Hand-over note, visit to a sample-preparation laboratory

They need a single-use 96-well deep well plate with round, round-bottomed wells, to collect, spin and freeze liquid samples. We expect 1,000,000 plates a year.

**Wells**
- 2.0 mL each under sealing film; 1.8 mL under a cap mat whose plugs reach 4 mm down.
- Up to 1.6 mL frozen at -80 °C under film.
- Each well must seal separately. The film is 0.1 mm thick; the heat sealer presses with 300 N.

**Their equipment**
- Nests to ANSI/SLAS 1: 127.76 x 85.48 mm, each ±0.25.
- Stacker to ANSI/SLAS 3, short flange: 2.41 ±0.38 mm high, ledge at least 1.27 mm wide.
- Pipetting heads to ANSI/SLAS 4: 9 mm pitch, A1 at 14.38 and 11.24 mm from the edges.
- Lids and gripper take a body 122.5 to 124.5 by 80.5 to 82.3 mm. The gripper squeezes the long sides at mid-height with 15 N.
- Storage slots pass 50 mm of height.

**Handling**
- Full, film-sealed plates stand ten high, and no plate may touch the film below.
- Full plates spin at 3,500 g on the laboratory's own silicone supports: 110 x 74 x 5 mm, with 96 cups 2.5 mm deep at 9 mm pitch.
- At most 110 g empty, to limit their plastic waste.
- Gloved staff must find the H1 corner by touch, and need a place for a pen mark.
- Empty plates are autoclaved at 121 °C for 20 minutes, carrying no load. They also meet water, 70% ethanol and dilute bleach.

**Our side**
We are a plastics moulder. Our moulds open in a straight line, without slides, and our open feed points leave a stub that a machine must cut off. There is no labour for hand finishing.

## Design

**Where the loads come from**

A full plate weighs (0.091 kg + 96 × 0.002 kg) × 9.81 = 2.8 N. On the bench that is nothing; at 3,500 g it is 9.7 kN. The other loads are 300 N down on the sealing faces, 15 N on the long sides, and nine full plates on the lowest of a stack, 25 N. The pitch and the height limit set the wells, so I start there.

**1. Let neighbouring wells share their walls**

Separate tubes would be easier to cool. With 0.7 mm walls and 1 mm of mould steel between them, the bore is 9 - 1.4 - 1 = 6.6 mm. With 0.5° of draft such a well needs over 70 mm of depth for 2.0 mL, and the storage slots pass 50.

So the tubes merge. The bore is 8.4 mm below its lead-in, which leaves 0.6 mm between neighbours. Draft thickens that to 1.25 mm where the round bottom starts. At 41.7 mm deep, a well holds 2.06 mL to the brim, and 2.0 mL stands about 1.1 mm below the film.

**2. Give the film a narrow, raised land**

Each mouth opens to 8.6 mm over the top 0.5 mm, to start tips and mat plugs. That leaves 9 - 8.6 = 0.4 mm of land between mouths. A wider lead-in would take it from the film.

The rims stand 0.5 mm above the deck and 0.7 mm above a slightly sunk field, so the platen touches nothing else. Their area is about 960 mm², so 300 N gives 0.31 MPa.

**3. Core out the room between the wells**

A solid block between the tubes would be simple steel. It would also add 77 pockets × 12 mm² × 38 mm × 0.0009 g/mm³ = 32 g, taking the plate from 91 to about 123 g against a limit of 110. The pockets are therefore cored from below, up to the deck.

Where two tubes meet, a pocket core would run out to a knife edge. Webs 4.6 mm wide at the deck fill those corners and leave the steel a flat of nearly 0.4 mm at its narrowest.

**4. Hang a ribbed skirt round the wells**

The skirt is 1.0 mm thick and measures 124.2 x 81.9 mm at the flange, 123.5 x 81.2 mm at the deck. Both lie within the lid and gripper range.

A rib at every column backs each long side. The longest free stretch is 11 mm, from the last rib to the corner. If the whole 15 N falls on its middle, on a strip 10 mm tall with the corner taken as a hinge, bending is 3 × 15 × 11 / 16 = 31 N·mm on 1.67 mm³, or 19 MPa. Polypropylene yields near 30. The ends are not gripped, so three ribs each suffice. These start between two wells, where a heel fills the V and gives them a flat root.

The ribs taper from 1.35 mm at the deck to 0.73 mm at their lower edge, 7 mm above the bench. The support's top reaches only 4.3 mm up inside the plate, so it passes below them.

**5. Make the flange serve the nest and the stack**

The flange is 127.76 x 85.48 mm and 2.41 mm high. After its edge and root radii the flat ledge is 1.31 mm wide.

A recess 1 mm deep in its underside drops over the deck of the plate below, with about 0.23 mm of play a side. The step inside that recess overlaps the flat of the deck by only 0.14 mm, less than the play, so it cannot carry a stack reliably. Fourteen ribs therefore run on down as stops: four on each long side and three at each end. Their tips offer about 14 mm², so 25 N gives 1.8 MPa.

The well undersides end 1.8 mm above the resting plane. In a stack they pass 0.3 mm above the rims below, or 0.2 mm above a film.

The price is a foot only 1.9 mm wide. The middle of the skirt lies 0.38 mm inboard of its inner edge, so a heavy load bends the skirt. A wider foot would close the recess.

**6. Carry the spin on the well bottoms**

The support fits between the stops, which leave 118.9 x 76.6 mm at their tips. Its cups lift the flange 0.7 mm off the carrier. Each bottom bears on about 51 mm², so 9,700 / (96 × 51) = 2.0 MPa.

Liquid pressure at the bottom is 1,000 × 9.81 × 3,500 × 0.0406 = 1.4 MPa. In an outer well's 0.7 mm wall that makes at most 1.4 × 3.87 / 0.7 = 7.7 MPa.

**7. Choose medical polypropylene**

Polystyrene is clearer and shrinks less, but it softens near 100 °C and the autoclave runs at 121. Polypropylene survives that unloaded, and takes ethanol and dilute bleach. It shrinks about 1.6%, which the mould must allow for.

**8. Feed every well from below**

A feed on the flange would leave its stub on a face held to ±0.25 mm and drive the melt across the whole field of 0.6 mm walls. A feed on the deck would put stubs beside the sealing rims. Instead, each well has a flat gate pad 2.5 mm across under its bottom, and the melt rises round each core pin.

**9. Mark one corner**

A 45° notch beside H1 takes about 6 mm off each side and ends on a ledge 11.3 mm below the deck, easy to feel through a glove. A sunk panel of 3.8 x 17 mm beyond column 12 takes the pen mark.

**Making it**

- One injection moulding in a straight-pull mould, parted at the foot of the flange. Outside and bores draw upward, and pockets and ribs downward. The tall walls have 0.5° of draft.
- Polished, cooled core pins form the bores. A stripper frame round the well field and air through the pins release the plate.
- Bought for the mould: a hot half with one inlet and 96 balanced tips. The plate itself contains no bought parts.
- One router pass, mouths down, cuts the 96 stubs flush.

**Order of work**

1. Mould and strip.
2. Trim the gates.
3. Cool flat.
4. Inspect the rims and leak test.
5. Stack and bag. Nothing is joined.

**Check against the brief**

- Footprint, flange height and well grid: nominal sizes met. Holding ±0.25 mm means holding shrinkage to ±0.2% of length; to be tested.
- Ledge: met, 1.31 mm. Body: met at deck and flange.
- Volume: met, 2.06 mL to the brim and 1.84 mL under a 4 mm plug.
- Freezing 1.6 mL: volume met, since it swells to about 1.74 mL. A well filled to 2.0 mL must not be frozen. Toughness at -80 °C is to be tested.
- Height: met, 44.3 mm. Mass: met, 91 g.
- Sealer: cold strength met. The skirt bends at about 300 / 412 × 0.38 / 0.167 = 1.7 MPa if the load spreads evenly. Separate sealing on hot 0.4 mm lands is to be tested.
- Gripper: met, 19 MPa at the worst place.
- Stack of ten: strength met. The 0.2 mm over the film depends on flatness and flush gates; to be tested. Two plates at opposite ends of the footprint tolerance differ by 0.25 mm a side, more than the 0.23 mm of play in the recess. That stays open: before release the recess needs more play, or the length and width must each be held to ±0.23 mm.
- 3,500 g: wall stress met. Whether the silicone squashes through the 0.7 mm gap is to be tested. Without the support I estimate only about 400 g, also to be tested.
- Autoclave and cleaning liquids: to be tested, including flatness afterwards.
- H1 corner and pen mark: met. The notch does not stop a reversed plate entering a nest.
- A million a year: to be tested. One mould at 25 s a shot needs 6,900 hours.

Known weak spots: the feet of the shared walls (1.8 mm or more), the heels and the flange's foot are thick and will cool last. The pocket cores are long and slender. A plate set on a cap mat stands on the mat and does not nest.

design.py (build123d, millimetres) builds the pieces and their assembly, and ends with product, the parts list, where each made piece names the folder of its shop programs. Its other words: order: each copy with the way it comes from, and how far; carries: the load of its use; yearly: how many are made in a year; spec: the ratings, loads, sizes and flows of such a product.

FILE: design.py
"""96 deep well plate, 2.0 mL, round wells with round bottoms: one moulding of natural polypropylene."""
from math import radians, sqrt, tan

from build123d import *


LENGTH, WIDTH, FLANGE_R = 127.76, 85.48, 2.5  # SBS plate, ANSI/SLAS 1
FLANGE_H, FLANGE_EDGE_R = 2.41, 0.2  # short flange, ANSI/SLAS 3
COLUMNS, ROWS, PITCH = 12, 8, 9  # wells 96, ANSI/SLAS 4: centred, so A1 lies at 14.38 and 11.24
HEIGHT = 44.3  # to the rims, which take the sealing film
DRAFT = 0.5

BODY_L, BODY_W, BODY_R = 124.2, 81.9, 1  # the skirt, where it leaves the flange
DECK_Z, EDGE_R = 43.8, 0.5
WALL = 1  # skirt, deck and notch
FOOT_WALL = 1.9
STACK_Z = 1  # depth of the recess that takes that deck
ROOT_R = 0.25  # at the roots of skirt, foot and ribs
NOTCH, NOTCH_Z = 6.3, 32.5  # orientation cut beside H1, and its ledge
FIELD_L, FIELD_W, FIELD_R, FIELD_DEPTH = 110, 74, 2, 0.2
PANEL_X, PANEL_W, PANEL_L, PANEL_R, PANEL_DEPTH = 58, 3.8, 17, 0.5, 0.3

BORE_D, RIM_D, RIM_ROOT_D = 8.4, 9.4, 9.6
MOUTH_D, LEAD_IN = 8.6, 0.5  # starts tips and the plugs of a cap mat
WELL_DEPTH = 41.7  # 2.06 mL to the brim: takes 2.0 under film, 1.8 under a cap mat
WELL_WALL = 0.7
PAD_D, PAD_Z, PAD_DRAFT = 2.5, 1.8, 45  # gate pad under each bowl, 0.3 over the rims below in a stack
WEB_T, WEB_Z = 4.6, 5  # width and lower edge of the walls that neighbouring wells share

RIB_T, RIB_Z = 1.35, 7
END_RIBS, END_RIB_PITCH = 3, 3 * PITCH
HEEL_T, HEEL_L = 3.6, 3.5  # fills the V between two wells, so that an end rib starts from a flat
STOPS, STOP_PITCH = 4, 3 * PITCH  # the ribs of columns 2, 5, 8 and 11 run on down, as do the end ribs
STOP_W = 2.5

SLOPE = tan(radians(DRAFT))
CEILING_Z, FIELD_Z = DECK_Z - WALL, DECK_Z - FIELD_DEPTH
SKIRT_X, SKIRT_Y = (BODY_L - WALL) / 2, (BODY_W - WALL) / 2
WELL_X, WELL_Y = (COLUMNS - 1) * PITCH / 2, (ROWS - 1) * PITCH / 2  # the outermost wells
BOWL_R = (BORE_D / 2 - (WELL_DEPTH - LEAD_IN) * SLOPE) / (1 - SLOPE)
TUBE_R = BOWL_R + WELL_WALL
BOWL_Z = HEIGHT - WELL_DEPTH + BOWL_R  # centre of the round bottom


def upright(edge):
    return abs(edge.tangent_at().Z) > 0.9


def body_form(inset, foot):
    """The drafted body with its corner notch, `inset` under the outer skin, from the height `foot` up."""
    reach = NOTCH / sqrt(2) + inset
    diagonal = Plane((-BODY_L / 2, -BODY_W / 2, NOTCH_Z - inset), x_dir=(1, 1, 0), z_dir=(1, -1, 0))
    with BuildPart() as body:
        with BuildSketch(Plane.XY.offset(foot)):
            Rectangle(BODY_L - 2 * inset, BODY_W - 2 * inset)
        extrude(amount=DECK_Z - inset - foot, taper=DRAFT)
        with BuildSketch(diagonal):
            Polygon((0, 0), (reach, 0), (reach + HEIGHT * SLOPE, HEIGHT), (0, HEIGHT), align=None)
        extrude(amount=NOTCH, both=True, mode=Mode.SUBTRACT)
        fillet(body.edges().filter_by(upright), BODY_R - inset / 2)
    return body.part


def bore_form():
    """The inside of a well: round bottom, tapered wall and lead-in."""
    with BuildPart() as bore:
        with BuildSketch(Plane.XZ):
            with BuildLine():
                bowl = CenterArc((0, BOWL_Z), BOWL_R, -90, 90)
                Polyline(bowl @ 1, (BORE_D / 2, HEIGHT - LEAD_IN), (MOUTH_D / 2, HEIGHT), (0, HEIGHT), bowl @ 0)
            make_face()
        revolve(axis=Axis.Z)
    return bore.part


def tube_form():
    """The outside of a well, from its gate pad up to the deck."""
    with BuildPart() as tube:
        with BuildSketch(Plane.XZ):
            with BuildLine():
                bowl = CenterArc((0, BOWL_Z), TUBE_R, -90, 90)
                Polyline(bowl @ 1, (TUBE_R + (CEILING_Z - BOWL_Z) * SLOPE, CEILING_Z), (0, CEILING_Z), bowl @ 0)
            make_face()
        revolve(axis=Axis.Z)
        with BuildSketch(Plane.XY.offset(PAD_Z)):
            Circle(PAD_D / 2)
        extrude(amount=WELL_WALL, taper=-PAD_DRAFT)
    return tube.part


def rib_form(thickness, length, foot):
    """A drafted rib that hangs from the deck down to the height `foot` and runs along -y."""
    with BuildPart() as rib:
        with BuildSketch(Plane.XY.offset(CEILING_Z)):
            Rectangle(thickness, length, align=(Align.CENTER, Align.MAX))
        extrude(amount=foot - CEILING_Z)
        draft(rib.faces().filter_by(Plane.XY, reverse=True), Plane.XY.offset(CEILING_Z), -DRAFT)
    return rib.part


def make_plate():
    body, hollow = body_form(0, FLANGE_H), body_form(WALL, STACK_Z)
    tube, bore = tube_form(), bore_form()
    side_rib, end_rib = rib_form(RIB_T, SKIRT_Y - WELL_Y, RIB_Z), rib_form(RIB_T, SKIRT_X - WELL_X, RIB_Z)
    column_web, row_web = rib_form(WEB_T, 2 * WELL_Y, WEB_Z), rib_form(WEB_T, 2 * WELL_X, WEB_Z)
    stop, heel = rib_form(RIB_T, STOP_W, STACK_Z), rib_form(HEEL_T, HEEL_L, RIB_Z)

    with BuildPart() as ribs:
        with PolarLocations(0, 2):
            with Locations((0, SKIRT_Y)), GridLocations(PITCH, 0, COLUMNS, 1):
                add(side_rib)
            with Locations((0, SKIRT_Y)), GridLocations(STOP_PITCH, 0, STOPS, 1):
                add(stop)
            with Locations((SKIRT_X, 0)), GridLocations(0, END_RIB_PITCH, 1, END_RIBS):
                add([end_rib, stop], rotation=(0, 0, -90))

    with BuildPart() as plate:
        # Flange and skirt, open below
        with BuildSketch():
            RectangleRounded(LENGTH, WIDTH, FLANGE_R)
        extrude(amount=FLANGE_H, taper=DRAFT)
        fillet(plate.edges().group_by(Axis.Z)[-1], FLANGE_EDGE_R)
        add(body)
        fillet(plate.faces().filter_by(Plane.XY).sort_by(Axis.Z)[1].inner_wires().edges(), ROOT_R)
        fillet(plate.edges().group_by(Axis.Z)[-1], EDGE_R)
        with BuildSketch():
            RectangleRounded(LENGTH - 2 * FOOT_WALL, WIDTH - 2 * FOOT_WALL, BODY_R)
        extrude(amount=STACK_Z, taper=DRAFT, mode=Mode.SUBTRACT)
        fillet(plate.faces().filter_by(Plane.XY).sort_by(Axis.Z)[1].edges(), ROOT_R)
        add(hollow, mode=Mode.SUBTRACT)

        # Sunk well field and marking panel
        with BuildSketch(Plane.XY.offset(DECK_Z)):
            RectangleRounded(FIELD_L, FIELD_W, FIELD_R)
        extrude(amount=-FIELD_DEPTH, mode=Mode.SUBTRACT)
        with BuildSketch(Plane.XY.offset(DECK_Z)):
            with Locations((PANEL_X, 0)):
                RectangleRounded(PANEL_W, PANEL_L, PANEL_R)
        extrude(amount=-PANEL_DEPTH, mode=Mode.SUBTRACT)

        # Shared walls and heels, which blunt the corners between the wells
        with Locations((0, WELL_Y)), GridLocations(PITCH, 0, COLUMNS, 1):
            add(column_web)
        with Locations((WELL_X, 0)), GridLocations(0, PITCH, 1, ROWS):
            add(row_web, rotation=(0, 0, -90))
        with PolarLocations(WELL_X, 2), GridLocations(0, END_RIB_PITCH, 1, END_RIBS):
            add(heel, rotation=(0, 0, 90))

        # Wells with their sealing rims
        with GridLocations(PITCH, PITCH, COLUMNS, ROWS):
            with Locations((0, 0, (FIELD_Z + HEIGHT) / 2)):
                Cone(RIM_ROOT_D / 2, RIM_D / 2, HEIGHT - FIELD_Z)
            add(tube)

        # Ribs from the skirt to the outer wells, with the stops that land on the plate below
        add(ribs)
        fillet(plate.edges(Select.NEW).filter_by(upright), ROOT_R)

        # Bores
        with GridLocations(PITCH, PITCH, COLUMNS, ROWS):
            add(bore, mode=Mode.SUBTRACT)
    return plate.part


if __name__ == "__main__":
    plate = make_plate()
    assembly = Compound(children=[
        Location((0, 0, 0)) * plate,  # Plate-1
    ])

GRIP_AT = [0, -BODY_W / 2, HEIGHT / 2]
EMPTY_N, FULL_N = 0.9, 2.8  # weight, dry and with 2 mL of water in each well
CELSIUS = [-80, 121]  # freezer, and autoclave for 20 minutes, empty and unloaded
# Centrifuge support, sold apart: it fits between the stops, cups every bowl and lifts the flange off the carrier
SUPPORT_H, CUP_DEPTH = 5, 2.5
SUPPORT = f"silicone centrifuge support {FIELD_L} x {FIELD_W} x {SUPPORT_H}, 96 cups {CUP_DEPTH} deep at pitch {PITCH}"

product = {
    "name": "96 deep well plate, 2.0 mL",
    "yearly": 1000000,
    "pieces": {"Plate": {"folder": "plate", "material": "PP medical", "finish": "translucent white plastic"}},
    "order": [{"put": ["Plate-1"]}],
    "carries": [{"on": ["Plate-1"], "newtons": 300}],  # a heat sealer's platen on the rims, estimated
    "spec": {
        "size": [LENGTH, WIDTH, HEIGHT],
        "grams": 91,
        "mates": [["Plate-1", "SBS plate"], ["Plate-1", "SBS top"], ["Plate-1", "wells 96"], ["Plate-1", "pitch 9"]],
        "wetted": ["Plate-1"],
        "meets": ["water", "ethanol", "bleach", "autoclave"],
        "range_c": CELSIUS,
        "celsius": CELSIUS,
        "rcf": 3500,
        "acts": [
            {"act": "lift", "mate": "bench", "grip": "Plate-1", "at": GRIP_AT, "by": ["weight"],
             "curve": [[0, 0], [1, EMPTY_N], [50, EMPTY_N]], "source": "worked"},
            {"act": "plate in nest", "mate": "SBS nest", "grip": "Plate-1", "at": GRIP_AT,
             "by": ["the nest's clip rubbing on the flange"],
             "curve": [[0, 0], [1, 3], [2, 2], [FLANGE_H, 5]], "source": "usual values"},
            {"act": "plate grip", "mate": "robot gripper", "grip": "Plate-1", "at": GRIP_AT, "by": ["Plate-1"],
             "curve": [[0, 0], [2, 0], [2.1, 15]], "source": "usual values"},
            {"act": "pipette", "mate": "tip 1000", "hold": "Plate-1", "at": [-WELL_X, WELL_Y, HEIGHT],
             "by": ["touch on the well bottom"],
             "curve": [[0, 0], [WELL_DEPTH - 1, 0], [WELL_DEPTH, 1]],
             "source": "travel worked, force estimated; the tip follows the level down as it draws"},
            {"act": "press mat on", "mate": "silicone cap mat", "hold": "Plate-1", "at": [-WELL_X, WELL_Y, HEIGHT],
             "by": ["squeeze of the mat in the bores", "back pressure"],
             "curve": [[0, 0], [1, 25], [3, 20], [4, 40]],
             "source": "estimated, for one press of a thumb, with 1.8 mL at most in a well"},
            {"act": "set on centrifuge support", "mate": SUPPORT, "grip": "Plate-1", "at": GRIP_AT, "by": ["weight"],
             "curve": [[0, FULL_N], [CUP_DEPTH - 0.1, FULL_N], [CUP_DEPTH, 0]], "source": "worked"},
            {"act": "stack", "mate": "SBS plate", "grip": "Plate-1", "at": GRIP_AT, "by": ["weight"],
             "curve": [[0, FULL_N], [STACK_Z - 0.1, FULL_N], [STACK_Z, 0]], "source": "worked"},
            {"act": "seal peel", "mate": "sealing film", "hold": "Plate-1", "at": [-WELL_X, -WELL_Y, HEIGHT],
             "by": ["adhesive"],
             "curve": [[0, 0], [5, 12], [20, 9], [100, 9], [FIELD_L, 0]], "source": "usual values"},
        ],
    },
}
